We need a six-axis welding robot arm on its own stand, with wire spool and feeder aboard. The customer rents welding cells to small fabricators and will take about 300 a year. Units move to another dry, dusty workshop every few months and are run by people who have never taught a robot. They will drive it into the ends of its travel. When that happens, something we can renew on site should give, not the frame. If the power drops, the arm must stay where it is.

It carries 6 kg, centred 100 mm ahead of the tool face and up to 50 mm off its axis, and reaches 2 m from the first axis to that face. The base must swing at least 150° either way and the torch at least 180°. I want 150°/s from the three big axes and 300°/s from the wrist, and the wire tip back within 0.1 mm. Welding is 350 A at 60% duty. The torch cable is 27 mm thick with a 34 mm plug. It mustn't catch on jigs ahead of the elbow, and a fitter must be able to swap it without touching other wiring. Torch mounts take a 62 mm spigot, eight M4 on a 56 mm circle and a 4 mm pin. Spools are 15 kg, 270 x 100 mm with a 52 mm bore.

Supply is single-phase 220 V, 4 kW; controller and welding source have their own cabinets. The complete installation stays under 400 kg. It bolts to four M20 anchors on a 420 mm square, touches no more than 600 mm square of floor, and has its shoulder 1.0 to 1.3 m up. We have machining, sheet metal, welding and assembly here, and the usual foundries, forges, moulders, extruders, printers, gear cutters, heat treaters, board makers and drive dealers nearby.

# The design

**What 2 m and 6 kg ask of each axis**

The shoulder stands 150 mm out from J1. Upper arm 780, elbow rise 200 and forearm 1,035 give 150 + 780 + √(1,035² + 200²) = 1,984 mm to the wrist centre. The flange adds 100: 2,084 mm.

At full stretch, with estimated masses, J2 holds 9.81 × (46×0.39 + 36×0.83 + 14×1.5 + 3×1.88 + 6×2.03) ≈ 850 N m. J3 holds about 220. J5 holds 9.81 × (6×0.206 + 3×0.05) ≈ 14, and J6 6 × 9.81 × 0.05 ≈ 3.

| Axis | Motor N m × ratio × 0.8 | Reducer, N m | Rated, N m | Speed, at motor rpm |
|---|---|---|---|---|
| J1 | 7.2 × 115.5 × 0.8 = 665 | 1,176 | 600 | 230°/s, 4,430 |
| J2 | 9.5 × 161 × 0.8 = 1,220 | 1,078 | 1,000 | 170°/s, 4,560 |
| J3 | 4 × 121 × 0.8 = 387 | 412 | 380 | 230°/s, 4,640 |
| J4 | 1.27 × 81.25 × 0.8 = 83 | 137 | 45 | 360°/s, 4,875 |
| J5 | 0.32 × 87.5 × 0.8 = 22 | 17 | 17 | 400°/s, 5,830 |
| J6 | 0.32 × 62.6 × 0.8 = 16 | gears | 8.5 | 560°/s, 5,850 |

The three large motors may run at 5,000 rpm, the small ones at 6,000.

**Keeping the torch cable inside**

| Choice | Alternative | Why it loses |
|---|---|---|
| Cable through forearm and a hollow wrist ring | Strapped outside | Its loops catch on jigs |
| J6 by an offset gear pair | Hollow strain wave unit on the ring | Size 20 has a 21 mm bore; size 40 has 46 but is 170 across, against a 110 ring |
| Cycloidal reducers at J1 to J3 | Size 40 strain wave | 137 N m against J2's 850 |
| Hollow J1 reducer, motor beside it | Motor on the axis | Nine lines wrap outside: 340° round a 222 mm radius is 1.3 m of slack |
| Spool on the turret | Spool at the elbow | 15.8 × 9.81 × 0.78 = 121 N m more takes J2 to 97% of its rating |
| Iron upper arm | Same section in aluminium | Bends about 2.4 times as far (170 against 70 GPa) |

The forearm and wrist are aluminium, because their weight hangs furthest out.

The narrowest place on the cable's way through the arm is a 35.5 mm trough through J4, 1.5 mm wider than the plug. The wrist motors' four leads lie in grooves in its back and stay put while the torch cable is drawn. The flange's bush has a 39 mm bore. J4 and J6 together can twist the cable 390° over 1.25 m, 312° a metre. Its maker must confirm that it bears this.

**Setting J6's play**

Gears have play, so both pairs are adjustable. An eccentric sleeve sets the 17 and 71 tooth pair to 0.03 mm; shims set the mitre pair to 0.02 mm. With the gearhead's 3 arcmin behind a further 6.3 to 1, the flange has 2.9 + 1.3 + 0.5 = 4.7 arcmin, before any give in the belt. At a wire tip 50 mm off the axis that is 0.07 mm.

The thin hollow wheel is hobbed last, from bar already at 30 HRC, so no quench can pull it oval. The small pinion is case-hardened and its journal ground true to the teeth.

**Ends of travel**

J1's lug meets a 25 mm steel pin 55 mm above its root. The pin goes fully plastic at 25³/6 × 750 MPa = 1.95 kN m, or 35.5 kN. It bends and must be renewed, but the turret's skirt lies 5 mm above it, so the turret has to come off the base first. J2 ends on a polyurethane buffer forward and a sleeved pin backward; J3 has two sleeved pins. The controller alone ends J4 to J6.

**Pieces, materials and processes at 300 a year**

Sand casting suits the hollow housings at this number. It asks for about 1.5° of draft, 3 mm of stock on milled faces, and openings through which the cores are held.

| Pieces | Material | Process |
|---|---|---|
| Base, turret, upper arm | Ductile iron | Sand cast, milled |
| Elbow housing, belt cover, forearm tube, wrist arm, side cover, wrist body | A356 | Sand cast, milled |
| Pedestal column; foot and gussets; top | S235 | Sawn tube; laser; plasma; welded, then top ground and drilled |
| Tray, lids, bevel cap, spool bracket, motor and other flat plates, 2 to 10 mm | S235 | Laser |
| J1 gear and pinion | 42CrMo4 | Turned, hobbed, induction-hardened, ground in the bore |
| J6 gear shaft; J6 pinion shaft | 42CrMo4; 16MnCr5 | Turned, journal ground, hobbed; turned, hobbed, case-hardened, journal ground |
| J6 drive shaft, J1 stop pin | 42CrMo4 | Turned |
| J1 cable sleeve, J5 adapter, tool flange | C45 | Turned |
| Spacers, eccentric sleeve | 11SMnPb30 | Turned |
| Large pulleys, J4 output flange, bearing cap | 6061-T6 | Turned; grooves milled |
| J4 sleeve, J6 bush; feeder insulator | Acetal | Turned; cut from plate, milled |
| Torch cable guide | PA12 | Laser-sintered |
| Battery board | FR4 | Etched, placed |

Motors with brakes and absolute encoders, reducers, bearings, seals, belts, mitre gears, connectors, feeder and torch are bought.

**Power, gas and welding current**

Nine lines enter at the back of the base, lie in a loose coil on a tray and rise through a 52 mm sleeve on J1's axis. Four end at the J1 and J2 motors; the other five loop outside the shoulder. The motor trunks then run inside the upper arm, and the 70 mm² welding lead, gas hose and feeder lead run on its far side.

The feeder is live, so it stands on 25 mm of acetal. One set of screws holds the feeder to the block and another holds the block to the plate under it. The live heads end 14 − 1.6 − 6 = 6.4 mm short of the steel plate.

**Assembly and service**

Turret, J1 reducer and base are joined on the bench. The harness goes in from below, and the tray shuts it in flush, so the arm bolts to any flat plate. Then come pedestal, J1 and J2 drives, upper arm, elbow, forearm, wrist, torch, feeder and spool.

The encoder battery sits behind its own lid, the wrist plugs behind a hatch, and J6's mitre gears behind a small cap. Reamed holes in neighbouring links set each axis's zero. The reducers have no dowels, so an axis is zeroed again after its reducer has been off.

**Check against the brief**

- Reach 2 m: met, 2,084 mm to the tool face.
- 6 kg: met for holding at every axis, by the estimated masses; J2 is closest, 850 of 1,000 N m. The torques of the fastest cycle have still to be worked out.
- Swing: met, J1 ±170°, J6 ±220°.
- Speed: met, 170°/s and 360°/s at the slowest axes. J5's motion adds to J6's motor speed: 300°/s on both takes 3,880 rpm, but both full speeds together would take 6,850, so the controller must slow one.
- 0.1 mm return: missed at full stretch if a point is approached from both sides. J1's gear pair has 0.24 mm of play, which makes 0.24 / 84 / 35.75 × 2,372 = 0.19 mm at the wire tip, before any in the reducers. The controller must approach from one side only, and that return is to be tested. J6's play alone can use 0.07, and gear run-out shifts it.
- 350 A at 60%: met for socket (400 A) and, in free air, lead (350 × √0.6 = 271 A against 355 A lasting); the lead's heating in the closed base, coiled among eight other lines, must be worked out. The torch (350 A, duty not stated) and the feeder must be ordered to match.
- Torch cable: changed alone, met. Not catching on jigs: to be tested, since between the forearm's end and the wrist ring it runs about 385 mm beside the wrist arm, mostly uncovered; if it catches there, that stretch needs a cover.
- Torch mount and spool: met, 62 mm spigot, eight M4 on a 56 mm circle and 4 mm pin; 15 kg, 270 x 100 mm, on a 51.6 mm hub for the 52 mm bore.
- Holding without power: met. J5's brake holds 0.32 × 87.5 = 28 N m against 14. A broken belt would free its wrist axis, so the belts' renewal interval must be set before release.
- Renewable stops: missed at J4 to J6, which have none, at J1, whose pin is trapped under the turret, and at J2's buffer, by the sums that follow; to be tested at J2's pin and at J3. With the arm stretched out, most of the J1 pin's 35.5 kN × 0.214 m = 7.6 kN m passes through J2's reducer, rated for 2.9 of tilt, and an estimated 2 goes on through J3's, rated for 1.7. The J2 buffer may reach an estimated 70 kN; at 0.236 m that is 17 kN m, against 3.9 for J1's reducer. This is the weakest point. It also takes the pedestal's floor plate almost to yield, so a crash trial must include all the reducers and that plate. A crash can wreck the reducers that carry the arm, so before release J1's pin and J2's buffer must be replaced by crush stops that are renewed from outside, with the turret in place, and bring the arm to rest from full speed below 2.9 / 0.214 = 13.6 kN and 3.9 / 0.236 = 16.5 kN, which may cost some of the swing and speed that these axes have to spare. J4 to J6 need renewable stops too, J6 a trailing one, as any fixed stop would end the torch's swing short of 180° either way. The model still has J1's pin and J2's buffer, and no stops at J4 to J6.
- 220 V, 4 kW: to be tested. The motors' ratings add up to 7.1 kW, so the limit relies on axes not working fully at once, which the cabinet has to enforce.
- Under 400 kg: 350 estimated, to be weighed.
- Anchors, floor and shoulder: met, 420 mm square, 500 mm square, 1,140 mm.
- Moves between workshops: not shown. Turret, upper arm and elbow have threads for eye bolts, but the lifting pose and sling loads must be worked out.
- Dry, dusty workshop: to be tested. The connector plate has no gasket, so wet sites are excluded. The wrist's hatch stops 7 mm short of the motor box's rounded edge, so that its lid has flat metal to seal on; an opening 5 mm wider would leave it only 2.
- 300 a year: the processes suit it; not costed.

design.py (build123d, millimetres) builds the pieces and their assembly, and ends with product, the parts list, where each made piece names the folder of its shop programs. Its other words: bodies: what moves as one, the first standing still; joins: how the copies of a body hold; joints: a tree, each at 0 in the pose drawn; couples: gears, screws, belts and cables; cables: drawn only; order: each copy with the way it comes from, and how far; show: about six seconds of the product at work; stands: false if it is held, hung or bolted down; mounted: what a wall, door or bench holds; yearly: how many are made in a year; spec: the ratings, loads, sizes and flows of such a product; drives: what moves each axis; tools: tool points with their payload. Part 1 of 5:

FILE: design.py
"""Six-axis hollow-wrist welding robot, 6 kg, 2 m reach, on its pedestal with spool, feeder and torch."""
import functools
import math
from collections import namedtuple

from build123d import *


# ---------------------------------------------------------------- axes
# Every link has its own frame: x forward, y to the motors' side, z up in the zero pose.
PEDESTAL_H = 640
SHOULDER_X, SHOULDER_Z = 150, 500
UPPER_ARM_L, ELBOW_RISE, FOREARM_L, FLANGE_X = 780, 200, 1035, 100
POSE = {"J1": -69, "J2": 39, "J3": 6, "J4": -30, "J5": 57, "J6": 0}
RANGE = {"J1": (-170, 170), "J2": (-60, 140), "J3": (-110, 70), "J4": (-170, 170), "J5": (-110, 130), "J6": (-220, 220)}
PAYLOAD_KG = 6
STOCK, DRAFT = 3, 1.5  # machining stock and draft of the castings
PITCH = {3: 0.5, 4: 0.7, 5: 0.8, 6: 1, 8: 1.25, 10: 1.5, 12: 1.75, 16: 2}  # ISO 261 coarse
CLEAR = {3: 3.4, 4: 4.5, 5: 5.5, 6: 6.6, 8: 9, 10: 11, 12: 13.5, 16: 18}  # ISO 273 medium
PLAY, TUBE_PLAY = 0.04, 0.1  # comes off a spigot
PRESS, LIGHT_PRESS = 0.02, 0.01  # goes onto a seat that grips; light under a ball bearing's turning ring
SLIP = 0.02  # goes onto the bore of a ball bearing's other ring, which slides in by hand
ZERO_D, WRIST_ZERO_D = 6, 4  # each axis has a reamed hole in both its links, which a gauge lines up at zero

# ---------------------------------------------------------------- bought units, to their catalogue sizes
Servo = namedtuple("Servo", "frame pilot pcd screw flange shaft reach key length shield cap cap_l ribs")
J1_SERVO = Servo(130, 110, 145, 8, 14, 22, 55, 6, 165, 30, 74, 25, 9)
J2_SERVO = Servo(130, 110, 145, 8, 14, 22, 55, 6, 235, 30, 74, 35, 9)
J3_SERVO = Servo(110, 95, 130, 8, 14, 19, 55, 6, 175, 26, 70, 30, 7)
J4_SERVO = Servo(60, 50, 70, 5, 7, 14, 30, 5, 134, 14, 54, 28, 0)
J5_SERVO = Servo(40, 30, 46, 4, 5, 8, 25, 3, 80, 10, 36, 20, 0)
GEARHEAD_L, GEARHEAD_RATIO = 46, 10  # planetary head of the J6 servo, with the servo's own face
Cyclo = namedtuple("Cyclo", "od flange pcd count screw pilot depth out_d out_z out_pcd out_count out_screw centre hub ratio")
J1_RV = Cyclo(250, 26, 233, 12, 10, 200, 22, 176, 52, 132, 10, 12, 71, 70, 35.75)  # RV-120C class
J2_RV = Cyclo(244, 28, 226, 12, 10, 196, 20, 170, 67, 130, 12, 12, 62, 40, 161)  # RV-110E class
J3_RV = Cyclo(190, 24, 175, 12, 8, 160, 14, 136, 57, 104, 12, 10, 50, 35, 121)  # RV-40E class
Wave = namedtuple("Wave", "od flange pcd count screw body depth out_d out_z out_pcd out_screw bore in_d in_z in_pcd in_screw ratio")
J4_WAVE = Wave(170, 14, 158, 12, 6, 140, 40, 118, 30, 88, 6, 46, 64, 48, 55, 4, 50)  # hollow unit, size 40
J5_WAVE = Wave(100, 8, 90, 12, 4, 76, 17, 72, 12, 60, 4, 21, 36, 23, 29, 3, 50)  # flat hollow unit, size 20
J5_PILOT, J5_PILOT_DEPTH = 45, 8  # the centring bore of its output
Bearing = namedtuple("Bearing", "bore od width")
B6816, B6900, B6800, CROSS_ROLLER = Bearing(80, 100, 10), Bearing(10, 22, 6), Bearing(10, 19, 5), Bearing(60, 90, 13)
J1_SEAL, J2_SEAL, J3_SEAL = Bearing(60, 80, 8), Bearing(40, 62, 7), Bearing(35, 52, 7)  # DIN 3760
RING_SEAL, FLANGE_SEAL = Bearing(50, 58, 4), Bearing(70, 80, 5)
O_RING_CORD, O_RING_Z = 3, -8
GROOVE_RING_W, GROOVE_RING_DEPTH = 4, 2.3  # ISO 3601 face groove: 23 % squeeze, 77 % filled
CARRIER_RING, J3_CARRIER_RING, MOTOR_RING = 100, 75, 118  # inside diameters
SLEEVE_RING_CORD, SLEEVE_RING_DEPTH = 2, 1.5
BUFFER_D, BUFFER_L, BUFFER_STUD, BUFFER_TILT = 36, 22, 16, 38.5  # the upper arm's flank lands flat on it; an overrun of 390 J crushes it by 13, and it is renewed
Stop = namedtuple("Stop", "d length seat sleeve sleeve_l")
J1_PIN, J2_PIN, J3_PIN = Stop(25, 120, 43, 38, 26), Stop(25, 80, 32, 38, 26), Stop(16, 60, 30, 36, 26)
Clamp = namedtuple("Clamp", "ends width height screws screw seat lanes")  # a split cable clamp; its lanes are (across, height, diameter)
BELT_PITCH, BELT_W, BELT_LAND, BELT_BACK = 5, 9, 0.57, 1.17  # HTD 5M
GROOVE_DEPTH, GROOVE_R, GROOVE_TIP_R, GROOVE_FLANK = 2.16, 1.56, 0.48, 7  # the 5M pulley groove of JB/T 7512.2
COUNTERSINK = {4: (4.8, 2.1), 5: (5.5, 2.9)}  # hole and depth for an ISO 10642 head

# ---------------------------------------------------------------- pedestal and base
COLUMN_W, COLUMN_WALL = 300, 6
FLOOR_PLATE_W, FLOOR_PLATE_T, ANCHOR_PITCH = 500, 15, 420
GUSSET_W, GUSSET_H, GUSSET_T = 85, 150, 10
TOP_PLATE_T, TOP_PLATE_STOCK = 19.5, 20
WELL_W, WELL_L = 240, 260  # opening in the top plate
COLUMN_L = PEDESTAL_H - FLOOR_PLATE_T - TOP_PLATE_T
FOOT_W, FOOT_L, FOOT_T, FOOT_R = 356, 384, 22, 16
BASE_R, BASE_H, BASE_WALL, RIB_TOP = 192, 162, 8, 80
BASE_BOLTS = [(x, y) for x in (-160, 160) for y in (-172, 172)]
BASE_DOWELS = [(-120, -176), (163, 136)]  # off the diagonal, so that the base goes on one way only
DOWEL_SLOT = 2  # the second dowel stands in a slot that is so much longer toward the first
FLOOR_UNDER, FLOOR_T, CARRIER_Z = 39, 20, 54
FLOOR_TOP, HUB_UNDER = FLOOR_UNDER + FLOOR_T, FLOOR_UNDER - 1
SUMP_D, SUMP_DEPTH, J1_DRAIN, DRAIN_PORT = 92, 2, (-27, 29), (-40, 24)  # J1's old grease leaves under the reducer, and by a hose to the connector plate
DRAIN_HOSE_D, DRAIN_ELBOW_H, DRAIN_TAIL_L = 8, 17, 22
TRAY_D, TRAY_T, TRAY_Z, TRAY_PCD, TRAY_EAR_D = 365, 3, 3.5, 380, 26  # the tray lies in a rebate, 0.5 above the mounting face
DRAIN_D, BASE_DRAIN_PCD = 6.6, 300  # drain holes, which also hold the castings on their fixtures
BOX_W, BOX_Y, BOX_H = 264, 280, 125  # connector box at the back
PANEL_T, PANEL_Z, PANEL_H = 4, 64, 116
PANEL_SCREWS = [(x, PANEL_Z + z) for x in (-121, 121) for z in (-47, 47)]
Housing = namedtuple("Housing", "length pitch cut")
SIZE_10B, SIZE_16B = Housing(93, 83, 60), Housing(113, 103, 82)  # bulkhead housings of heavy-duty connectors, EN 175301-801
SOCKET_H, SOCKET_ROWS, SOCKET_CUT_H, SOCKET_BACK = 43, 32, 35, 14
SOCKETS = [(-57, 93, SIZE_16B), (67, 93, SIZE_10B)]  # power, encoders; their levers swing upward
Round = namedtuple("Round", "d pitch length")
ROUND_Z, GAS_PORT = 38, (-36, 50)
ROUND_SOCKETS = [(-76, Round(30, 42, 30)), (-11, Round(22, 34, 18))]  # welding current, feeder lead
BOARD_PLUG_X, BOARD_PLUG_PITCH = -31, 2.5  # JST XH
CELL_X, CELL_PEGS = -21, [(2.75, 6), (49.23, -6)]  # Keystone 2460 holder, from its plus pin
BOARD_AT, BOARD_W, BOARD_H, BOARD_T, BOARD_HOLES, STANDOFF_L = (60, 40), 76, 40, 1.6, (68, 32), 8
BATTERY_LID_W, BATTERY_LID_H, BATTERY_LID_PITCH = 106, 52, 94
# The turret's lug strikes J1's pin 55 above its root: it yields at 1950 N m and 35 kN, and takes a full-speed overrun of 1180 J in 35 degrees of bend.
J1_STOP, J1_ZERO, EARTH_AT = (0, 214, 83), (106, 184, BOX_H + 8), (0, 85, HUB_UNDER)
STOP_WELL_W, STOP_WELL_FLOOR, STOP_WELL_MOUTH = 32, 48, 108  # the pin's room to bend either way
# Each cable through J1: its diameter, its place across the base's clamp, its angle in the turret's grip (None: the middle),
# and its coil on the tray: the layer, the radius, and the angle at which it turns in to the sleeve
Lane = namedtuple("Lane", "d x angle layer r end")
LANES = {"J1 power": Lane(12, -92, 180, 0, 168, 56), "welding": Lane(16, ROUND_SOCKETS[0][0], None, 0, 151, -14), "J2 power": Lane(12, -60, 45, 0, 134, -60), "power trunk": Lane(11, -47, 315, 0, 120, -98),
         "gas": Lane(8, GAS_PORT[0], 270, 0, 108, -124), "feeder": Lane(7, -86, 225, 1, 166, 76), "J1 encoder": Lane(7, -66, 135, 1, 155, 36), "J2 encoder": Lane(7, -54, 90, 1, 144, 18),
         "encoder trunk": Lane(9, -41, 0, 1, 132, -80)}
BASE_CLAMP_Y, BASE_LANE_Z, UPPER_LAYER_Z = 120, (18, 31.5), 26
BASE_CLAMP = Clamp((-113, 8), 16, 30, (-106, -13), 6, 20, [(lane.x, FLOOR_UNDER - BASE_LANE_Z[lane.layer], lane.d) for lane in LANES.values()]
                   + [(EARTH_AT[0], 3.2, 4), (J1_DRAIN[0], FLOOR_UNDER - HUB_UNDER + DRAIN_ELBOW_H, DRAIN_HOSE_D)])
SLEEVE_D, SLEEVE_BORE, SLEEVE_TOP, SLEEVE_PCD, SLEEVE_FLANGE, SLEEVE_MOUTH, LINER_WALL = 60, 52, 194, 78, 98, 4, 1.5

# ---------------------------------------------------------------- turret
CASE_Z = CARRIER_Z + J1_RV.out_z
SKIRT_R, SKIRT_LOW, DECK_UNDER, DECK_Z, SKIRT_TOP = 222, 165, 183, 191, 200
HUMP_R, HUMP_Y, HUMP_TOP = 190, 76, 284
TUB_TOP, TUB_Y, TUB_END, TUB_WALL = 385, 115, -5, 8
TUB_ROWS = [(188, 196, 150), (250, 203, 151), (320, 220, 153), (TUB_TOP, 250, 157), (430, 274, 166), (480, 290, 178)]  # height, nose, shoulder of the wall
TUB_SWEEP = [(-37, 470), (4, 400, 70), (84, TUB_TOP, 100)]  # y, z: the wall's edge sweeps up into the rim of the shoulder
CHEEK_NEAR, CHEEK_FAR, CHEEK_BACK, CHEEK_WALL = -52, -108, -188, 12
BOSS_R, BOSS_NEAR, BOSS_FAR, RECESS_R, RECESS_Y = 148, -38, -155, 134, -54
MOTOR_FACE_Y = -45  # of the J2 and J3 servos
J2_SEAT_Y = -95
J1_MODULE, J1_PINION_TEETH, J1_GEAR_TEETH = 2, 26, 84
J1_MOTOR_X, J1_MOTOR_Z = -J1_MODULE * (J1_PINION_TEETH + J1_GEAR_TEETH) / 2, 195
J1_GEAR_Z, J1_GEAR_W, J1_GEAR_PCD, J1_BEARING_Z, J1_SEAL_Z = 138, 16, 116, 158, 173
J1_PINION_L, J1_SET_Z = 42, 31
J2_STOP_FRONT, J2_STOP_BACK, BUFFER_LUG_W = (208, -142, 244), (-15, BOSS_FAR, 451), 48
J1_LUG_W, J1_LUG_LOW, J1_LUG_ROOT_R = 28, 138, 8
TURRET_ZERO = (-J1_ZERO[1], J1_ZERO[0], SKIRT_TOP + 11)
J2_ZERO_R, TURRET_EYES = 137, [(SHOULDER_X, -75, SHOULDER_Z + BOSS_R + 1), (-165, CHEEK_FAR - 4, TUB_TOP + 5)]  # for M12 eye bolts
J1_PLUGS, J2_PLUG, J3_PLUG = [(56, 42, J1_MOTOR_Z), (72, -8, J1_MOTOR_Z)], (SHOULDER_X + 81, RECESS_Y + 2, SHOULDER_Z + 30), (-72, -48, 0)
LANE_R, GRIP_Z, GRIP_L, GRIP_PLATE_T, GRIP_SCREWS = 17, 198, 20, 10, [(44, -18), (10, 48)]  # the turret holds the harness above the J1 sleeve
DECK_DRAINS = [(-192, 30), (-192, -30), (-66, -182), (66, -182), (150, -15), (140, 50)]
CABLE_WINDOW = (48, 290, 84)  # x, z and diameter of the harness's way through the cheek
POST_X, POST_Y, POST_TOP = -102, 152, 350
POST_SCREWS = [(POST_X + x, z) for x in (-15, 15) for z in (304, 334)]
SPOOL_AT, SPOOL_D, SPOOL_W, SPOOL_BORE, SPOOL_Y = (-150, 468), 270, 100, 52, 186
HOOD_D, HUB_PCD, BRACKET_T, CONDUIT_AT = 340, 70, 8, (-372, 344)
HOOD_PCD, HOOD_WASHER = 76, (12, 4.3, 1)  # ISO 7093, M4
WIRE_R = 124  # of the full spool

# ---------------------------------------------------------------- upper arm
ARM_PARTING, ARM_WALL, ARM_HUB_R, ARM_HEAD_R = -183, 7, 112, 104
ARM_ROWS = [(30, 101, -210, -169), (125, 99, -210, -168), (150, 98, -210, -160), (240, 93, -208, -110), (310, 89, -205, -106), (450, 85, -202, -106), (586, 82, -200, -106)]  # along, half width, far face, near face
ARM_NECK = [(668, 80, -199, -93), (745, 82, -198, -93)]  # the near face rises to a lip under the elbow
ARM_CORNER, ARM_HOLES, ARM_HOLE_D = 13, (310, 478), 24
ARM_LUGS = [(312, 1, 15), (570, 1, 9), (408, -1, 15)]  # along, side, height
ARM_SCOOP = [(-130, 620), (38, 662), (130, 728)]
CLAMP_Y, CLAMP_Z, CLAMP_PITCH = -212, (400, 600), 58  # saddles of the welding lead
SADDLE = Clamp((-37, 37), 22, 22, (-CLAMP_PITCH / 2, CLAMP_PITCH / 2), 6, 10, [(x, 10, LANES[name].d) for name, x in (("welding", 0), ("gas", 15), ("feeder", -15))])
TRUNK_CLAMP = Clamp((-20, 20), 16, 17, (-16, 16), 4, 17, [(x, 8.5, LANES[name].d) for name, x in (("power trunk", -5.5), ("encoder trunk", 6))])  # one each side of J3's loop
LEDGE_X, LEDGE_Y, ARM_EARTH_AT, SCOOP_DRAFT = -28, -105, (-50, CLAMP_Y, 285), 2.5
TRUNK_WAY = [(-236, 165), (-165, 255)]  # y, z: the trunks' slant through the window
ARM_WINDOW = (0, 205, 100, 60)  # the harness goes in here, on the far side
ARM_WINDOW_Y, ARM_WINDOW_LEAN = -209, 1.7  # the far face at the window, and its slope
ARM_FLANGE_T, HEAD_FLANGE_T = 22, 20
STRIKE_PAD = ((80, 100), (-172, -124), (208, 268))  # the front wall is 12 thick where it meets the buffer
J2_OUT_Y = J2_SEAT_Y - J2_RV.out_z

# ---------------------------------------------------------------- elbow
J3_SEAT_Y, J3_BOSS_R, J3_BOSS_NEAR, J3_BOSS_FAR = -88, 105, -50, -140
J3_OUT_Y = J3_SEAT_Y - J3_RV.out_z
J3_STOPS, J3_LUG_ROOTS, J3_STOP_R = (59, -19), (45, -5), 134  # degrees from upright
BARREL_R, BARREL_WALL, J4_SEAT_X = 89, 7, 230
BELT_CASE_X, BELT_FLOOR_X, BELT_CASE_END, BELT_COVER_T, BELT_CASE_R = 80, 106, 116, 10, 61
J4_TEETH, J4_BELT_TEETH, J4_MOTOR_ANGLE, J4_BELT_X, J4_BEARING_X = (32, 52), 95, -32, 89, 108
J4_PLATE_T, J4_PLATE_SCREWS = 5, [(-41, -20), (-41, 20), (41, 0)]  # two lie inside the belt's loop
J4_SLEEVE_D, J4_SLEEVE_BORE, J4_SLEEVE_PCD = 45, 42, 58
GUIDE_BORE, GUIDE_NOSE, GUIDE_EAR_T, GUIDE_OPEN = 35.5, 58, 4, 11  # an open trough parts the torch cable from the wrist's leads, and lets its 34 mm plug pass
GUIDE_D, GUIDE_OFF = J4_SLEEVE_BORE - 0.3, (J4_SLEEVE_BORE - GUIDE_BORE) / 2
LEAD_D, LEAD_SIDE, LEAD_STEP = 5, 45, 19  # the four leads lie on the side of the hatch's gland, so that they run straight at J4 = 0
LEAD_R, LEAD_ANGLES = (J4_SLEEVE_BORE - LEAD_D) / 2, [LEAD_STEP * (k - 1.5) for k in range(4)]
LEAD_CONDUIT_D, LEAD_CONDUIT_R, HOLDER_W, HOLDER_WALL = 16, 31, 14, 2
ELBOW_SADDLE = (16, -78, 114)  # on the J3 boss between the stops, where the upper arm never comes
J3_ZERO_Y, J4_ZERO_R, ELBOW_PADS, ELBOW_CLIP_BOSS = (-157, -128), 99, (126, 206), (125, BARREL_R + 8, ELBOW_RISE - 4)
SHELF_Z, SHELF_SCREWS = 75, [(x, y) for x in (-45, 35) for y in (-24, 24)]
FEEDER_PLATE_T, INSULATOR_T, FEEDER_BACK, FEEDER_FRONT = 8, 25, -298, -106
FEEDER_SCREWS, INSULATOR_SCREWS = ([(x, y) for x in xs for y in (-25, 25)] for xs in ((-275, -130), (-250, -155)))
FEEDER_SCREW_SINK = 14  # leaves 6 of air between the live heads and the plate
WASHER_D, WASHER_BORE, WASHER_T = 18, 6.4, 1.6  # ISO 7093, M6: spreads a head's load on the acetal
ELBOW_CLAMP_Z, WRIST_SOCKETS = -79, [(131, J3_BOSS_NEAR - 1, 42), (160, J3_BOSS_NEAR - 1, 84)]  # power and encoders of J5 and J6

# ---------------------------------------------------------------- forearm
J4_OUT_X = J4_SEAT_X + J4_WAVE.out_z
OUT_FLANGE_R, OUT_FLANGE_T, TUBE_PCD, TUBE_PILOT = 91, 12, 160, 122
TUBE_BACK, TUBE_FRONT, TUBE_R, TUBE_WALL, TUBE_FLANGE_T = J4_OUT_X + OUT_FLANGE_T, 674, 66, 6, 12
SQUARE_W, SQUARE_LOW, SQUARE_HIGH, SQUARE_R = 160, -72, 96, 16
SQUARE_SCREWS = [(y, z) for y in (-64, 64) for z in (-56, 80)]
LUG_W, LUG_T, LUG_TOP = 70, 24, 134
TUBE_DOWEL_D, BACK_DOWEL, FRONT_DOWEL = 6, (0, -TUBE_PCD / 2), (0, 80)  # y, z
ARM_FACE_X = TUBE_FRONT - FOREARM_L  # the wrist arm is measured from J5
SIDE_IN, SIDE_OUT, SIDE_WALL, SIDE_RIM = -75, -112, 6, 9
SIDE_OUTLINE = [(0, 0, 56), (-215, 24, 100), (-337, 108, 16), (-337, -48, 16), (-175, -204, -200)]
MOTOR_BOX = (-353, -201, 58, 58, 124)  # back, front, near side, underside, top
HATCH, HATCH_LID_T, HATCH_SCREWS = ((-312, -226), (-32, 42)), 2, [(-319, -10), (-319, 36), (-219, -30), (-219, 36)]  # in the box's floor, for the motors' plugs
GLAND_AT, GLAND_THREAD, GLAND_DROP, GLAND_REACH, J5_ZERO_ANGLE = (-273, 18), 20, 32, 42, -76
CLIP_BOSS = (-70, SIDE_IN + 10, -8)
COVER_DOME = [(0, 0, 44), (-215, 24, 88), (-319, 90, 22), (-319, 42, 22), (-175, -204, -212)]
COVER_T, COVER_H, COVER_WALL, COVER_SCREWS = 5, 22, 4, 10
J5_SEAT_Y, ADAPTER_T, ADAPTER_HUB_L, WRIST_SPIGOT = -77, 3, 7.5, 36
J5_OUT_Y, J5_IN_Y = J5_SEAT_Y + J5_WAVE.out_z + ADAPTER_T, J5_SEAT_Y - J5_WAVE.in_z
WRIST_MOTOR_Z, WRIST_PLATE_T, WRIST_PLATE_SCREWS = 90, 5, [(-27, 8), (27, -4), (0, -27)]  # clear of both belts
J5_TEETH, J5_BELT_TEETH, J5_PAD_Y, J5_BELT_Y = (16, 28), 124, -88, -106
J6_TEETH, J6_BELT_TEETH, J6_PAD_Y, J6_BELT_Y = (16, 24), 148, -102, -120

# ---------------------------------------------------------------- wrist
RING_R, RING_BACK, RING_FRONT, CAP_FRONT, CAP_D, CAP_PCD = 55, 24, 86, 94, 109, 100
DISC_R, DISC_T, DISC_ANGLES = 39, 9, (60, 90, 120, 240, 270, 300)  # six of the J5 reducer's twelve threads
J6_MODULE, J6_PINION_TEETH, J6_GEAR_TEETH, J6_GEAR_X, J6_GEAR_W = 1, 17, 71, 50, 10
PINION_Y = -J6_MODULE * (J6_PINION_TEETH + J6_GEAR_TEETH) / 2
MITRE_MODULE, MITRE_TEETH, MITRE_FACE, MITRE_MOUNT, MITRE_PIN = 1.25, 20, 6, 21, 17.5
BEVEL_CAP_W, BEVEL_CAP_T = 34, 3
LUMP_R, LUMP_BACK, LUMP_BORE, LUMP_SCREWS = 21, -20, 29, [(PINION_Y, -18), (PINION_Y, 18)]
SPACER_L, ROLLER_X, SHAFT_D = 13, 68, 10
# J6's play is set at assembly: the spur pair by turning the pinion's eccentric sleeve, the mitre pair by a loose shim for each gear.
# In place of ground teeth, the hollow wheel is hobbed last, on its ground journal, from bar that comes hardened and tempered (its flanks bear 770 MPa
# for the 660 of peak torque), and the case-hardened pinion's journal is ground true to its teeth; run-out swings the play by 0.013 either way
J6_BACKLASH, MITRE_BACKLASH, ECCENTRIC, ECCENTRIC_D, ECCENTRIC_START, SHIM_T = 0.03, 0.02, 0.3, 26, 19.3, 0.3
# An end screw, tightened to 1.5 N m, draws pulley, both inner rings, spacer and shim against the drive shaft's mitre gear; the shaft ends short of its washer by END_GAP.
DRIVE_SPACER_L, END_GAP, END_WASHER, END_SINK = 34, 1, (16, 4.3, 3), 3  # GN 184, M4
PARALLEL_KEY_B, PARALLEL_KEY_H, PARALLEL_KEY_L, PARALLEL_KEY_CHAMFER, KEY_DEPTH = 3, 3, 10, 0.2, 1.8  # DIN 6885
DRIVE_STACK = MITRE_MOUNT + SHIM_T + 2 * B6800.width + DRIVE_SPACER_L
J6_PLUG_X, J6_PLUG_ANGLE = 62, 90
TOOL_SPIGOT, TOOL_BORE, TOOL_PCD, TOOL_PIN = 62, 44, 56, 4  # the hollow tool flange of this class of arm
CLAMP_PCD, CLAMP_PILOT, CLAMP_RECESS, BUSH_BORE = 53.5, 47, 5.5, 39
TORCH_TIP = (388, 0, -50)


# ================================================================ helpers
X, Y, Z, ORIGIN = Vector(1, 0, 0), Vector(0, 1, 0), Vector(0, 0, 1), Vector(0, 0, 0)
UP = (Align.CENTER, Align.CENTER, Align.MIN)
CUTS = []  # the machining table of the piece that is being built: its seats, holes and threads


def plane(at, up):
    return Plane(Vector(at), x_dir=Y if abs(up.X) > 0.7 else X, z_dir=up)


def put(frame, at=ORIGIN, up=Z, turn=0):
    """The place of a piece whose own z points along up."""
    return frame * plane(at, up).location * Rot(0, 0, turn)


def polar(r, angle):
    return r * math.cos(math.radians(angle)), r * math.sin(math.radians(angle))


def heading(a, b=(0, 0)):
    return math.degrees(math.atan2(a[1] - b[1], a[0] - b[0]))


def around(at, up, d, count, start=0):
    """A bolt circle; count may be a list of angles."""
    angles = [start + 360 * k / count for k in range(count)] if isinstance(count, int) else count
    return [plane(at, up).from_local_coords(polar(d / 2, a)) for a in angles]


def across(up, level, points):
    """Points of a face that is square to x, y or z, from their other two coordinates."""
    k = [abs(v) for v in up].index(1)
    return [Vector(*p[:k], level, *p[k:]) for p in points]


def rod(at, up, d, length):
    return Solid.make_cylinder(d / 2, length, plane(at, up))


def block(xs, ys, zs, r=0, along=None):
    """A box between limits, with all edges rounded, or those along one axis."""
    box = Solid.make_box(xs[1] - xs[0], ys[1] - ys[0], zs[1] - zs[0], Plane((xs[0], ys[0], zs[0])))
    return box.fillet(r, box.edges().filter_by(along) if along else box.edges()) if r else box


def corners(points, eased=False):
    """A closed wire through (u, v) or (u, v, corner radius), on Plane.XY; eased corners are for the sections of a loft."""
    edges, runs = [], []
    for k, p in enumerate(points):
        a, b, c = (Vector(*q[:2]) for q in (points[k - 1], p, points[(k + 1) % len(points)]))
        u, v, r = (a - b).normalized(), (c - b).normalized(), p[2] if len(p) > 2 else 0
        half = math.radians(u.get_angle(v)) / 2
        cut = r / math.tan(half)
        runs.append((b + u * cut, b + (u + v).normalized() * (r / math.sin(half) - r) if r else None, b + v * cut))
    for k, (start, middle, end) in enumerate(runs):
        if middle and eased:
            edges.append(Edge.make_bezier(start, *(p + (Vector(*points[k][:2]) - p) * 0.6 for p in (start, end)), end))
        elif middle:
            edges.append(Edge.make_three_point_arc(start, middle, end))
        edges.append(Edge.make_line(end, runs[(k + 1) % len(runs)][0]))
    return Wire(edges)


def wrapped(circles, grow=0):
    """The outline that a belt would take anticlockwise round circles (u, v, r); a negative r bends it inward."""
    circles, edges = [(Vector(u, v), r + grow) for u, v, r in circles], []
    sides = [math.atan2((b - a).Y, (b - a).X) - math.acos((ra - rb) / (b - a).length) for (a, ra), (b, rb) in zip(circles, circles[1:] + circles[:1])]
    for k, (centre, r) in enumerate(circles):
        sweep = (sides[k] - sides[k - 1]) % math.tau - math.tau * (r < 0)
        edges.append(Edge.make_three_point_arc(*(centre + Vector(*polar(r, math.degrees(sides[k - 1] + sweep * t))) for t in (0, 0.5, 1))))
        after, r_after = circles[(k + 1) % len(circles)]
        edges.append(Edge.make_line(edges[-1] @ 1, after + Vector(*polar(r_after, math.degrees(sides[k])))))
    return Wire(edges)


def side(y):
    """The sketch plane (x, z) at y."""
    return Plane.XZ.offset(-y)


def prism(wire, on, length):
    return Solid.extrude(Face(on * wire), on.z_dir * length)


def lean(height):
    return abs(height) * math.tan(math.radians(DRAFT))


def spun(profile, at=ORIGIN, up=Z):
    """A body of revolution from (radius, height) or (radius, height, corner radius)."""
    return Solid.revolve(Face(Plane.XZ * corners(profile)), 360, Axis.Z).transform_shape(plane(at, up).reverse_transform)


def turned(*profile):
    """Adds a turned blank from (diameter, z) or (diameter, z, chamfer), anticlockwise from the bore's lower end."""
    points = []
    for k, p in enumerate(profile):
        here, cut = Vector(p[0] / 2, p[1]), p[2] if len(p) > 2 else 0
        ends = [Vector(q[0] / 2, q[1]) for q in (profile[k - 1], profile[(k + 1) % len(profile)])]
        points += [tuple(here + (q - here).normalized() * cut)[:2] for q in ends] if cut else [tuple(here)[:2]]
    CUTS.append(dict(kind="turned", profile=points))
    with BuildSketch(Plane.XZ, mode=Mode.PRIVATE) as section:
        Polygon(*points, align=None)
    revolve(section.sketch, Axis.Z)


def take(*solids):
    add(list(solids), mode=Mode.SUBTRACT)


def blend(part, solid, r):
    """Adds a solid, with a cast fillet where it meets the part."""
    add(solid)
    fillet(part.edges(Select.NEW), r)


def seat(name, at, up, d, height, inner=0, fit=False, lead=0, spigot=0):
    """Mills a round face or a bore, whose floor is centred on at; lead: the chamfer at its mouth, or on the spigot of that height which it leaves standing."""
    CUTS.append(dict(kind="seat", name=name, at=Vector(at), up=up, d=d, height=height, inner=inner, fit=fit, lead=lead, spigot=spigot))
    mouth = [(d / 2, height - lead), (d / 2 + lead, height)] if lead and not spigot else [(d / 2, height)]
    tip = [(inner / 2 - lead - height + spigot, height), (inner / 2, spigot - lead)] if spigot else [(inner / 2, height)]
    take(spun([(inner / 2, 0), (d / 2, 0), *mouth, *tip], at, up))


def ring_groove(at, up, inside):
    """The face groove of an O-ring with this inside diameter."""
    inner = inside + O_RING_CORD - GROOVE_RING_W
    seat("O-ring groove", Vector(at) - up * GROOVE_RING_DEPTH, up, inner + 2 * GROOVE_RING_W, GROOVE_RING_DEPTH, inner=inner)


def faced(name, at, up, width, length, height=STOCK + 1, corner=10):
    """Mills a pad flat; width lies along the first axis of its plane."""
    CUTS.append(dict(kind="faced", name=name, at=Vector(at), up=up, width=width, length=length, height=height, corner=corner))
    take(prism(corners([(u * width / 2, v * length / 2, corner) for u, v in ((1, -1), (1, 1), (-1, 1), (-1, -1))]), plane(at, up), height))


def rimmed(name, circles, on, up, width):
    """Mills the rim of a case flat; circles give its outline on the plane."""
    CUTS.append(dict(kind="rimmed", name=name, circles=circles, on=on, at=on.origin, up=up, width=width, height=STOCK + 1))
    take(Solid.extrude(Face(on * wrapped(circles, 2)), up * (STOCK + 1)))


def drill_point(d, depth):
    return [(d / 2, -depth), (0, -depth - 0.3 * d)]


def drilled(name, points, up, d, depth, through=True, reamed=False, jig=False, lead=0):
    CUTS.append(dict(kind="reamed" if reamed else "drilled", name=name, points=points, up=up, d=d, depth=depth, through=through, jig=jig, lead=lead))
    end = [(d / 2, -depth), (0, -depth)] if through else [(d / 2, -depth), (d / 2 - 0.1, -depth), *drill_point(d - 0.2, depth + 1)] if reamed and not jig else drill_point(d, depth)
    mouth = [(d / 2 + lead, 0), (d / 2, -lead)] if lead else [(d / 2, 0)]
    take(*(spun([(0, 0), *mouth, *end], p, up) for p in points))


def slotted(name, at, up, toward, d, travel, depth, lead):
    """Mills a through slot of close width d, with a lead-in; a pin in it has this travel toward a point."""
    on, circles = Plane(at, x_dir=toward - at, z_dir=up), [(way * travel / 2, 0, d / 2) for way in (-1, 1)]
    CUTS.append(dict(kind="slotted", name=name, at=at, up=up, on=on, circles=circles, d=d, depth=depth, lead=lead))
    take(prism(wrapped(circles), on, -depth), Solid.extrude_taper(Face(on * wrapped(circles, lead)), -up * lead, 45))


def countersunk(name, points, up, m, depth, jig=False):
    drilled(name, points, up, COUNTERSINK[m][0], depth, jig=jig, lead=COUNTERSINK[m][1])


def zero_hole(at, up, depth, through=True, d=ZERO_D):
    drilled("zero hole", [Vector(at)], up, d, depth, through, reamed=True, jig=True)


def stop_holes(pin, points, up):
    drilled("stop pins", [Vector(p) for p in points], up, pin.d - PRESS, pin.seat + 1, reamed=True, jig=True, lead=0.6)


def sunk(name, points, up, d, depth):
    """Counterbores and spot faces; the points lie on their floors."""
    CUTS.append(dict(kind="sunk", name=name, points=points, up=up, d=d, depth=depth))
    take(*(rod(p, up, d, depth) for p in points))


def tapped(name, points, up, m, depth, through=False, pitch=None, jig=False):
    pitch = pitch or PITCH[m]
    core = round(m - pitch + 0.001, 1)
    CUTS.append(dict(kind="tapped", name=name, points=points, up=up, d=m, depth=depth, through=through, pitch=pitch, core=core, jig=jig))
    end = [(0, -depth)] if through else [(core / 2, -depth), *drill_point(core, depth + 2 * pitch)]
    take(*(spun([(0, 0), (m / 2, 0), (m / 2, -depth), *end], p, up) for p in points))


def bored(points, up, d, depth):
    """Plain holes of a bought unit."""
    take(*(rod(p, -up, d, depth) for p in points))


def threads(points, up, m, depth, male=False, pitch=None):
    """The threads of a bought unit, for product."""
    return [{"male": male, "d": m, "pitch": pitch or PITCH[m], "from": list(Vector(p)), "to": list(Vector(p) - up * depth)} for p in points]


def involute(module, teeth, backlash):
    """The outline of a 20 degree spur gear with a tooth on +x."""
    pitch, base = module * teeth / 2, module * teeth / 2 * math.cos(math.radians(20))
    root, tip, edges = pitch - 1.25 * module, pitch + module, []
    roll = lambda r: math.sqrt((r / base) ** 2 - 1) - math.acos(base / r)
    half = lambda r: math.degrees((math.pi * module / 2 - backlash) / (2 * pitch) + roll(pitch) - roll(max(r, base)))
    low = max(root, base)
    for k in range(teeth):
        at = lambda r, way, k=k: polar(r, 360 * k / teeth + way * half(r))
        if low > root:
            edges += [Edge.make_line(at(root, way), at(low, way)) for way in (-1, 1)]
        edges += [Edge.make_three_point_arc(*(at(r, way) for r in (low, (low + tip) / 2, tip))) for way in (-1, 1)]
        edges.append(Edge.make_three_point_arc(at(tip, -1), at(tip, 0), at(tip, 1)))
        edges.append(Edge.make_three_point_arc(at(root, 1), polar(root, 360 * (k + 0.5) / teeth), at(root, -1, k + 1)))
    return Wire(edges)


def hobbed(module, teeth, z0, z1, backlash=None):
    backlash = backlash or 0.06 * module
    CUTS.append(dict(kind="hobbed", module=module, teeth=teeth, z0=z0, z1=z1, backlash=backlash))
    take(Solid.extrude(Face(Wire.make_circle(module * (teeth / 2 + 2)), [involute(module, teeth, backlash)]).moved(Pos(0, 0, z0)), Z * (z1 - z0)))


def pitch_r(teeth):
    return teeth * BELT_PITCH / math.tau


def pulley_d(teeth):
    return 2 * (pitch_r(teeth) - BELT_LAND)


def groove_form(teeth):
    """Of the groove on +x: the centres of its root and of the tip radius on +y, and the normal of the flank between them."""
    rim, normal = pulley_d(teeth) / 2, Vector(*polar(1, 90 + GROOVE_FLANK))
    root, along = Vector(rim - GROOVE_DEPTH + GROOVE_R, 0), Vector(*polar(1, GROOVE_FLANK))
    off = root.dot(normal) + GROOVE_R + GROOVE_TIP_R
    return root, normal * off + along * math.sqrt((rim - GROOVE_TIP_R) ** 2 - off ** 2), normal


def grooved(teeth, z0, z1):
    """The grooves of an HTD 5M pulley, the first on +x: round root, open flanks, rounded tips."""
    CUTS.append(dict(kind="grooved", name="grooves", teeth=teeth, z0=z0, z1=z1))
    root, tip, normal = groove_form(teeth)
    out = tip.normalized().rotate(Axis.Z, -8)
    flank, crest = (root + normal * GROOVE_R, tip - normal * GROOVE_TIP_R), tip + out * GROOVE_TIP_R
    run_out = crest + out.rotate(Axis.Z, 90) * 0.2
    with BuildSketch(Plane.XY.offset(z0), mode=Mode.PRIVATE) as grooves:
        with BuildLine(mode=Mode.PRIVATE) as outline:
            RadiusArc(root - X * GROOVE_R, flank[0], GROOVE_R)
            Line(*flank)
            RadiusArc(flank[1], crest, -GROOVE_TIP_R)
            Polyline(crest, run_out, run_out + X, (run_out.X + 1, 0))
            mirror(about=Plane.XZ)
        with PolarLocations(0, teeth):
            add(Face(outline.wire()))
    extrude(grooves.sketch, z1 - z0, dir=Z, mode=Mode.SUBTRACT)


def belt_span(teeth, belt_teeth):
    """The distance between two pulleys that a stock belt gives."""
    (r1, r2), span = map(pitch_r, teeth), 100
    for _ in range(8):
        a = math.asin((r2 - r1) / span)
        span = (belt_teeth * BELT_PITCH - math.pi * (r1 + r2) - 2 * a * (r2 - r1)) / (2 * math.cos(a))
    return span


def smooth(rows, count=16):
    """Rows at even steps along the first column, on curves that never overshoot the given ones."""
    rates = [[(v - u) / (b[0] - a[0]) for u, v in zip(a, b)] for a, b in zip(rows, rows[1:])]
    slopes = [rates[0], *([2 * p * q / (p + q) if p * q > 0 else 0 for p, q in zip(a, b)] for a, b in zip(rates, rates[1:])), rates[-1]]
    out = []
    for i in range(count):
        s = rows[0][0] + (rows[-1][0] - rows[0][0]) * i / (count - 1)
        k = max(j for j in range(len(rows) - 1) if rows[j][0] <= s)
        h = rows[k + 1][0] - rows[k][0]
        t = (s - rows[k][0]) / h
        out.append([(1 + 2 * t) * (1 - t) ** 2 * a + t * (1 - t) ** 2 * h * p + t * t * (3 - 2 * t) * b + t * t * (t - 1) * h * q
                    for a, b, p, q in zip(rows[k], rows[k + 1], slopes[k], slopes[k + 1])])
    return out


def pad(at, up, d, height, r=1.5):
    """A round cast boss with draft; at is the middle of its top."""
    return spun([(0, -height), (d / 2 + 2 * lean(height), -height), (d / 2, 0, r), (0, 0)], at, up)


# ---------------------------------------------------------------- frames, and places that two pieces share
BASE = Pos(0, 0, PEDESTAL_H)  # the robot's front is -y
TURRET = BASE * Rot(0, 0, POSE["J1"] - 90)
UPPER = TURRET * Pos(SHOULDER_X, 0, SHOULDER_Z) * Rot(0, POSE["J2"], 0)
ELBOW = UPPER * Pos(0, 0, UPPER_ARM_L) * Rot(0, POSE["J3"], 0)
BARREL = ELBOW * Pos(0, 0, ELBOW_RISE)
FOREARM = BARREL * Rot(POSE["J4"], 0, 0)
SIDE = FOREARM * Pos(FOREARM_L, 0, 0)
WRIST = SIDE * Rot(0, POSE["J5"], 0)
TOOL = WRIST * Rot(POSE["J6"], 0, 0)

J4_SPAN, J5_SPAN, J6_SPAN = belt_span(J4_TEETH, J4_BELT_TEETH), belt_span(J5_TEETH, J5_BELT_TEETH), belt_span(J6_TEETH, J6_BELT_TEETH)
J4_MOTOR = polar(J4_SPAN, J4_MOTOR_ANGLE)  # y, z from the J4 axis
J5_MOTOR, J6_MOTOR = ((-math.sqrt(span ** 2 - WRIST_MOTOR_Z ** 2), WRIST_MOTOR_Z) for span in (J5_SPAN, J6_SPAN))  # x, z from J5
BELT_CASE = [(0, 0, BARREL_R + 1), (*J4_MOTOR, BELT_CASE_R)]


def on_j2(y):
    return Vector(SHOULDER_X, y, SHOULDER_Z)


def on_j4(x):
    return Vector(x, 0, ELBOW_RISE)


def off_j4_motor(x, points, rise=0):
    """Points given from the J4 motor's axis, outward and sideways."""
    return [(Pos(0, 0, rise) * Rot(J4_MOTOR_ANGLE, 0, 0) * Pos(x, J4_SPAN + u, v)).position for u, v in points]


def belt_cover_screws(x, rise=0):
    return around((x, 0, rise), X, 2 * BARREL_R - 10, [J4_MOTOR_ANGLE + a for a in (80, 145, 215, 280)]) + off_j4_motor(x, [polar(BELT_CASE_R - 5.5, a) for a in (-50, 50)], rise)


def j3_stops(y):
    return across(Y, y, [polar(J3_STOP_R, 90 - a) for a in J3_STOPS])


def wrist_plate_screws(motor, y):
    return [Vector(motor[0] + u, y, motor[1] + v) for u, v in WRIST_PLATE_SCREWS]


def side_cover_screws():
    rim = wrapped(SIDE_OUTLINE, -SIDE_RIM / 2)
    return [tuple(rim @ (k / COVER_SCREWS))[:2] for k in range(COVER_SCREWS)]


def lane_at(name, r=LANE_R):
    return (0, 0) if LANES[name].angle is None else polar(r, LANES[name].angle)


def clamp_screws(clamp, at, height=0):
    return [(at * Pos(x, 0, height)).position for x in clamp.screws]


def scoop_seat():
    """The place of the trunks' clamp on the ledge inside the upper arm's scoop."""
    (x0, z0), (x1, z1), _ = ARM_SCOOP
    along, inward = Vector(x1 - x0, 0, z1 - z0), Vector(0, J3_OUT_Y - 3 + 80, SCOOP_DRAFT)
    at = Vector(x0, -80, z0) + along * (LEDGE_X - x0) / along.X + inward * (LEDGE_Y + 80) / inward.Y
    return Plane(at, x_dir=along, z_dir=inward.cross(along)).location


def wrist_socket_screws(out=0):
    return [Vector(at) + Vector(x, out, 20) for at in WRIST_SOCKETS for x in (-8, 8)]


def tray_screws(z):
    return around((0, 0, z), -Z, TRAY_PCD, 4, 45)


def j1_sleeve_screws(z):
    return around((0, 0, z), -Z, SLEEVE_PCD, 4)


def battery_lid_screws():
    return [(BOARD_AT[0] + way * BATTERY_LID_PITCH / 2, BOARD_AT[1]) for way in (-1, 1)]


def motor_screws(s, at, up):
    return around(at, up, s.pcd, 4, 45)


def case_screws(unit, at, up):
    return around(at, up, unit.pcd, unit.count, 180 / unit.count)


def output_screws(unit, at, up):
    return around(at, up, unit.out_pcd, unit.count if isinstance(unit, Wave) else unit.out_count)


def wrist_screws(at, up):
    return around(at, up, J5_WAVE.out_pcd, DISC_ANGLES)


def board_holes(centre=(0, 0)):
    return [(centre[0] + u * BOARD_HOLES[0] / 2, centre[1] + v * BOARD_HOLES[1] / 2) for u in (-1, 1) for v in (-1, 1)]


def socket_holes(size, x=0, z=0):
    return [(x + u * size.pitch / 2, z + v * SOCKET_ROWS / 2) for u in (-1, 1) for v in (-1, 1)]


def socket_screws():
    return [p for x, z, size in SOCKETS for p in socket_holes(size, x, z)] + [(x, ROUND_Z + way * size.pitch / 2) for x, size in ROUND_SOCKETS for way in (-1, 1)]

ARM_HUBS = [(0, J2_OUT_Y, J2_RV, ARM_FLANGE_T, CARRIER_RING), (UPPER_ARM_L, J3_OUT_Y, J3_RV, HEAD_FLANGE_T, J3_CARRIER_RING)]
HUB_PLUGS = [Vector(0, face - flange - STOCK, z) for z, face, _, flange, _ in ARM_HUBS]  # old grease leaves here
BASE_CLAMP_AT, SCOOP_CLAMP_AT, ELBOW_CLAMP_AT = put(Location(), (0, BASE_CLAMP_Y, FLOOR_UNDER), -Z), scoop_seat(), put(Location(), (0, J3_BOSS_NEAR, ELBOW_CLAMP_Z), Y, 90)
SADDLES_AT, ELBOW_SADDLE_AT = [put(Location(), (0, CLAMP_Y, z), -Y) for z in CLAMP_Z], Pos(ELBOW_SADDLE)
BUFFER_WAY = X.rotate(Axis.Y, -BUFFER_TILT)
GUIDE_START, GUIDE_END = BELT_CASE_X - BELT_COVER_T - 5, TUBE_BACK + GUIDE_NOSE
J5_ZERO_WAY, J6_PLUG_WAY = across(Y, 0, [polar(1, J5_ZERO_ANGLE)])[0], Vector(0, *polar(1, J6_PLUG_ANGLE))


# ================================================================ pedestal
def make_pedestal_column():
    with BuildPart() as column:
        with BuildSketch():
            RectangleRounded(COLUMN_W, COLUMN_W, 2 * COLUMN_WALL)
            RectangleRounded(COLUMN_W - 2 * COLUMN_WALL, COLUMN_W - 2 * COLUMN_WALL, COLUMN_WALL, mode=Mode.SUBTRACT)
        extrude(amount=COLUMN_L)
    return column.part


def make_pedestal_foot():
    with BuildPart() as foot:
        with BuildSketch():
            RectangleRounded(FLOOR_PLATE_W, FLOOR_PLATE_W, 25)
            Circle(COLUMN_W / 2 - 40, mode=Mode.SUBTRACT)  # vents the column
            with GridLocations(ANCHOR_PITCH, ANCHOR_PITCH, 2, 2):
                Circle(11, mode=Mode.SUBTRACT)  # for M20 floor anchors
        extrude(amount=FLOOR_PLATE_T)
    return foot.part


def make_pedestal_gusset():
    with BuildPart() as gusset:
        with BuildSketch():
            Polygon((12, 0), (GUSSET_W, 0), (GUSSET_W, 15), (15, GUSSET_H), (0, GUSSET_H), (0, 12), align=None)
        extrude(amount=GUSSET_T)
    return gusset.part


def make_pedestal_top():
    with BuildPart() as top:
        with BuildSketch():
            RectangleRounded(FOOT_W, FOOT_L, FOOT_R)
            RectangleRounded(WELL_W, WELL_L, 30, mode=Mode.SUBTRACT)
        extrude(amount=TOP_PLATE_T)
        tapped("base bolts", across(Z, TOP_PLATE_T, BASE_BOLTS), Z, 16, TOP_PLATE_T, through=True, jig=True)
        drilled("dowels", across(Z, TOP_PLATE_T, BASE_DOWELS), Z, 12 - PRESS, TOP_PLATE_T, reamed=True, jig=True)
    return top.part


# ================================================================ base
def base_rooms():
    """What the core leaves free: the room under the floor, the connector box and its window."""
    inner = BASE_R - BASE_WALL - 5
    under = spun([(0, -20), (inner, -20), (inner, FLOOR_UNDER, 8), (93, FLOOR_UNDER), (86, HUB_UNDER - STOCK), (26, HUB_UNDER - STOCK), (26, 80), (0, 80)])
    flank = [(STOP_WELL_FLOOR / 2 + 2, FLOOR_UNDER, 6), (STOP_WELL_FLOOR / 2 + 3, J1_STOP[2] - 10, 12), (STOP_WELL_MOUTH / 2 + 10, BOX_H)]
    stop_boss = prism(corners(flank + [(-x, *rest) for x, *rest in flank[::-1]]), side(J1_STOP[1] + STOP_WELL_W / 2 + 10), 60)
    box = block((8 - BOX_W / 2, BOX_W / 2 - 8), (120, BOX_Y - 18), (8, BOX_H - 8), 6) - rod((0, 0, FLOOR_UNDER), Z, 2 * BASE_R - 4, BOX_H) - stop_boss
    window = block((18 - BOX_W / 2, BOX_W / 2 - 18), (BOX_Y - 30, BOX_Y + 30), (PANEL_Z - 51, PANEL_Z + 51), 5, Axis.Y)
    return under + box + window


@functools.cache
def base_casting():
    top_r, floor = BASE_R - lean(BASE_H - FOOT_T), FLOOR_TOP
    with BuildPart() as base:
        with BuildSketch(Plane.XY.offset(-STOCK)):
            RectangleRounded(FOOT_W, FOOT_L, FOOT_R)
        extrude(amount=FOOT_T + STOCK + 1, taper=DRAFT)
        fillet(base.edges().group_by(Axis.Z)[-1], 3)
        with BuildSketch(Plane.XY.offset(-STOCK)):  # connector box
            with Locations((0, (BOX_Y + STOCK + 100) / 2)):
                RectangleRounded(BOX_W + 6, BOX_Y + STOCK - 100, 6)
        extrude(amount=BOX_H + STOCK, taper=1)
        blend(base, spun([(0, -STOCK), (BASE_R + 1.5, -STOCK), (top_r + 1, BASE_H, 2), (0, BASE_H)]), 4)
        with BuildSketch(Plane.XY.offset(-STOCK)):  # setting edge
            with Locations((0, 20 - FOOT_L / 2)):
                RectangleRounded(150, 50, 4)
        extrude(amount=16 + STOCK, taper=DRAFT)
        add(Solid.make_loft([Plane.XY.offset(z) * wrapped([(0, 7 - BASE_R, 6), (0, -BASE_R - out, 3.5)]) for z, out in ((10, 1), (RIB_TOP, -1))], ruled=True))  # rib over the setting edge
        add(pad(J1_ZERO, Z, 18, 10))
        for z, length in ((J1_STOP[2], STOP_WELL_FLOOR), (BOX_H + 1, STOP_WELL_MOUTH)):
            with BuildSketch(Plane((*J1_STOP[:2], z))):
                RectangleRounded(length, STOP_WELL_W + 3 * lean(z - J1_STOP[2]), 8)
        loft(mode=Mode.SUBTRACT)
        take(spun([(0, CARRIER_Z + 4 + STOCK), (96, CARRIER_Z + 4 + STOCK), (100, floor), (top_r - BASE_WALL - lean(BASE_H - floor), floor, 8), (top_r - BASE_WALL + 1, BASE_H + 1), (0, BASE_H + 1)]))
        take(pad((0, 0, CARRIER_Z + STOCK), -Z, J1_RV.out_d - 10, 8))
        take(base_rooms())
    return base.part


def make_base():
    with BuildPart() as base:
        add(base_casting())
        drilled("drains", around((0, 0, FLOOR_TOP), Z, BASE_DRAIN_PCD, 8, 22.5), Z, DRAIN_D, FLOOR_T + 1, jig=True)
        faced("foot", (0, 43, 0), -Z, 400, 494)
        seat("rebate of the tray", (0, 0, TRAY_Z), -Z, TRAY_D + 1, TRAY_Z, inner=TRAY_D - 40)
        for at in tray_screws(TRAY_Z):
            seat("ear of the tray", at, -Z, TRAY_EAR_D + 2, TRAY_Z)
        tapped("tray screws", tray_screws(TRAY_Z), -Z, 4, 11, jig=True)
        drilled("way for the stop pin's drift", [Vector(*J1_STOP[:2], 0)], -Z, CLEAR[12], BASE_WALL)
        seat("screw face", (0, 0, HUB_UNDER), -Z, 186, 5)
        drilled("carrier screws", output_screws(J1_RV, (0, 0, HUB_UNDER), -Z), -Z, CLEAR[12], CARRIER_Z + STOCK - HUB_UNDER)
        tapped("sleeve screws", j1_sleeve_screws(HUB_UNDER), -Z, 5, 8.5)
        seat("O-ring recess", (0, 0, HUB_UNDER + SLEEVE_RING_DEPTH), -Z, SLEEVE_D + 5.5, SLEEVE_RING_DEPTH)
        tapped("earth screw", [Vector(EARTH_AT)], -Z, 5, 9)
        drilled("base bolts", across(Z, 0, BASE_BOLTS), -Z, CLEAR[16], FOOT_T + 1)
        first, second = across(Z, 0, BASE_DOWELS)
        drilled("dowel", [first], -Z, 12 + SLIP, FOOT_T + 1, reamed=True, lead=1)
        slotted("dowel slot", second, -Z, first, 12 + SLIP, DOWEL_SLOT, FOOT_T + 1, lead=1)
        seat("rim of the seat", (0, 0, CARRIER_Z + 4), Z, 204, 5)
        seat("carrier seat", (0, 0, CARRIER_Z), Z, J1_RV.out_d + PLAY, 4, fit=True, lead=0.8)
        ring_groove((0, 0, CARRIER_Z), Z, CARRIER_RING)
        seat("grease sump", (0, 0, CARRIER_Z - SUMP_DEPTH), Z, SUMP_D, SUMP_DEPTH)
        seat("sleeve bore", (0, 0, HUB_UNDER - 1), Z, SLEEVE_D, CARRIER_Z - SUMP_DEPTH - HUB_UNDER + 1, fit=True)
        tapped("grease drain", [Vector(*J1_DRAIN, CARRIER_Z - SUMP_DEPTH)], Z, 10, CARRIER_Z - SUMP_DEPTH - HUB_UNDER, through=True, pitch=1, jig=True)
        sunk("bolt seats", across(Z, FOOT_T - 1, BASE_BOLTS), Z, 28, 3)
        faced("panel face", (0, BOX_Y - 2, 62), Y, BOX_W + 20, 140, 6)
        tapped("panel screws", across(Y, BOX_Y - 2, PANEL_SCREWS), Y, 5, 11)
        tapped("harness clamp", clamp_screws(BASE_CLAMP, BASE_CLAMP_AT), -Z, BASE_CLAMP.screw, 12, jig=True)
        stop_holes(J1_PIN, [J1_STOP], Z)
        zero_hole(J1_ZERO, Z, 10, False)
    return base.part


def make_cable_tray():
    """Shuts the base from below; the harness lies coiled on it."""
    with BuildPart() as tray:
        with BuildSketch():
            Circle(TRAY_D / 2)
            with Locations(*tray_screws(0)):
                Circle(TRAY_EAR_D / 2)
        extrude(amount=TRAY_T)
        countersunk("screws", tray_screws(0), -Z, 4, TRAY_T, jig=True)
    return tray.part


def make_j1_stop_pin():
    with BuildPart() as pin:
        turned((0, 0), (J1_PIN.d + PRESS, 0, 1), (J1_PIN.d + PRESS, J1_PIN.length, 1), (0, J1_PIN.length))
    return pin.part


def make_connector_plate():
    """Drawn from the inside: x as on the base, y up."""
    with BuildPart() as panel:
        with BuildSketch():
            with Locations((0, PANEL_Z)):
                RectangleRounded(BOX_W - 6, PANEL_H, 6)
            with Locations(*PANEL_SCREWS):
                Circle(CLEAR[5] / 2, mode=Mode.SUBTRACT)
            for x, z, size in SOCKETS:
                with Locations((x, z)):
                    RectangleRounded(size.cut, SOCKET_CUT_H, 2, mode=Mode.SUBTRACT)
            for x, size in ROUND_SOCKETS:
                with Locations((x, ROUND_Z)):
                    Circle(size.d / 2 + 0.3, mode=Mode.SUBTRACT)
            with Locations(BOARD_AT):
                RectangleRounded(BOARD_W + 4, BOARD_H + 4, 2, mode=Mode.SUBTRACT)
        extrude(amount=PANEL_T)
        tapped("sockets and battery lid", across(Z, PANEL_T, socket_screws() + battery_lid_screws()), Z, 4, PANEL_T, through=True)
        tapped("gas coupling and grease outlet", across(Z, PANEL_T, [GAS_PORT, DRAIN_PORT]), Z, 10, PANEL_T, through=True, pitch=1)
    return panel.part


def make_battery_lid():
    """Carries the battery board, so that the cell is changed with the connector plate in place."""
    with BuildPart() as lid:
        with BuildSketch():
            RectangleRounded(BATTERY_LID_W, BATTERY_LID_H, 6)
            with GridLocations(BATTERY_LID_PITCH, 1, 2, 1):
                Circle(CLEAR[4] / 2, mode=Mode.SUBTRACT)
        extrude(amount=PANEL_T)
        tapped("standoffs", across(Z, PANEL_T, board_holes()), Z, 3, PANEL_T, through=True)
    return lid.part


def make_battery_board():
    with BuildPart() as board:
        with BuildSketch():
            Rectangle(BOARD_W, BOARD_H)
            with Locations(*board_holes()):
                Circle(1.6, mode=Mode.SUBTRACT)
            with Locations((CELL_X, 0)), Locations(*CELL_PEGS):
                Circle(1.32, mode=Mode.SUBTRACT)
        extrude(amount=BOARD_T)
    return board.part


def make_j1_cable_sleeve():
    length = SLEEVE_TOP - HUB_UNDER
    with BuildPart() as sleeve:
        turned((SLEEVE_BORE, -5, SLEEVE_MOUTH), (SLEEVE_FLANGE, -5, 0.5), (SLEEVE_FLANGE, 0, 0.5), (SLEEVE_D - PLAY, 0), (SLEEVE_D - PLAY, length, 1.5), (SLEEVE_BORE, length, 1.5))
        countersunk("screws", j1_sleeve_screws(-5), -Z, 5, 5)
        drilled("way to the grease drain", [Vector(*J1_DRAIN, -5)], -Z, CLEAR[12], 5)
    return sleeve.part


def make_grip_plate():
    with BuildPart() as plate:
        with BuildSketch():
            add(Face(wrapped([(0, 0, 36), *((*p, 12) for p in GRIP_SCREWS)])))
            Circle(SLEEVE_BORE / 2, mode=Mode.SUBTRACT)
        extrude(amount=GRIP_PLATE_T)
        drilled("screws", across(Z, GRIP_PLATE_T, GRIP_SCREWS), Z, CLEAR[6], GRIP_PLATE_T, jig=True)
    return plate.part


# ================================================================ turret
def tub(grow, far, top):
    """The turret's body above the deck, lofted through its plan at each height."""
    rows = smooth(TUB_ROWS, 10)
    plans = [Plane.XY.offset(z) * corners([(nose + grow, far, 14 + grow), (nose + grow, 2, 70 + grow), (knee + grow, TUB_Y + grow, 62 + grow), (CHEEK_BACK - 30 * (grow < 0), TUB_Y + grow, 8), (CHEEK_BACK - 30 * (grow < 0), far, 8)], True)
             for z, nose, knee in rows]
    return Solid.make_loft(plans) & block((-300, 400), (-200, 200), (DECK_Z - 2 - 2 * grow / TUB_WALL, top))


def hump(inset, low):
    end = math.sqrt((HUMP_R - 26) ** 2 - (HUMP_Y + 26) ** 2)
    a, b = (Vector(x, HUMP_Y + 26) for x in (end, -end))
    r, out = 26 - inset, HUMP_R - inset
    rim = Wire([Edge.make_three_point_arc(a - Y * r, a + X * r, a.normalized() * out), Edge.make_three_point_arc(a.normalized() * out, Y * out, b.normalized() * out),
                Edge.make_three_point_arc(b.normalized() * out, b - X * r, b - Y * r), Edge.make_line(b - Y * r, a - Y * r)])
    body = prism(rim, Plane.XY.offset(low), HUMP_TOP - inset - low)
    return body.fillet(17 - inset, body.edges().group_by(Axis.Z)[-1])
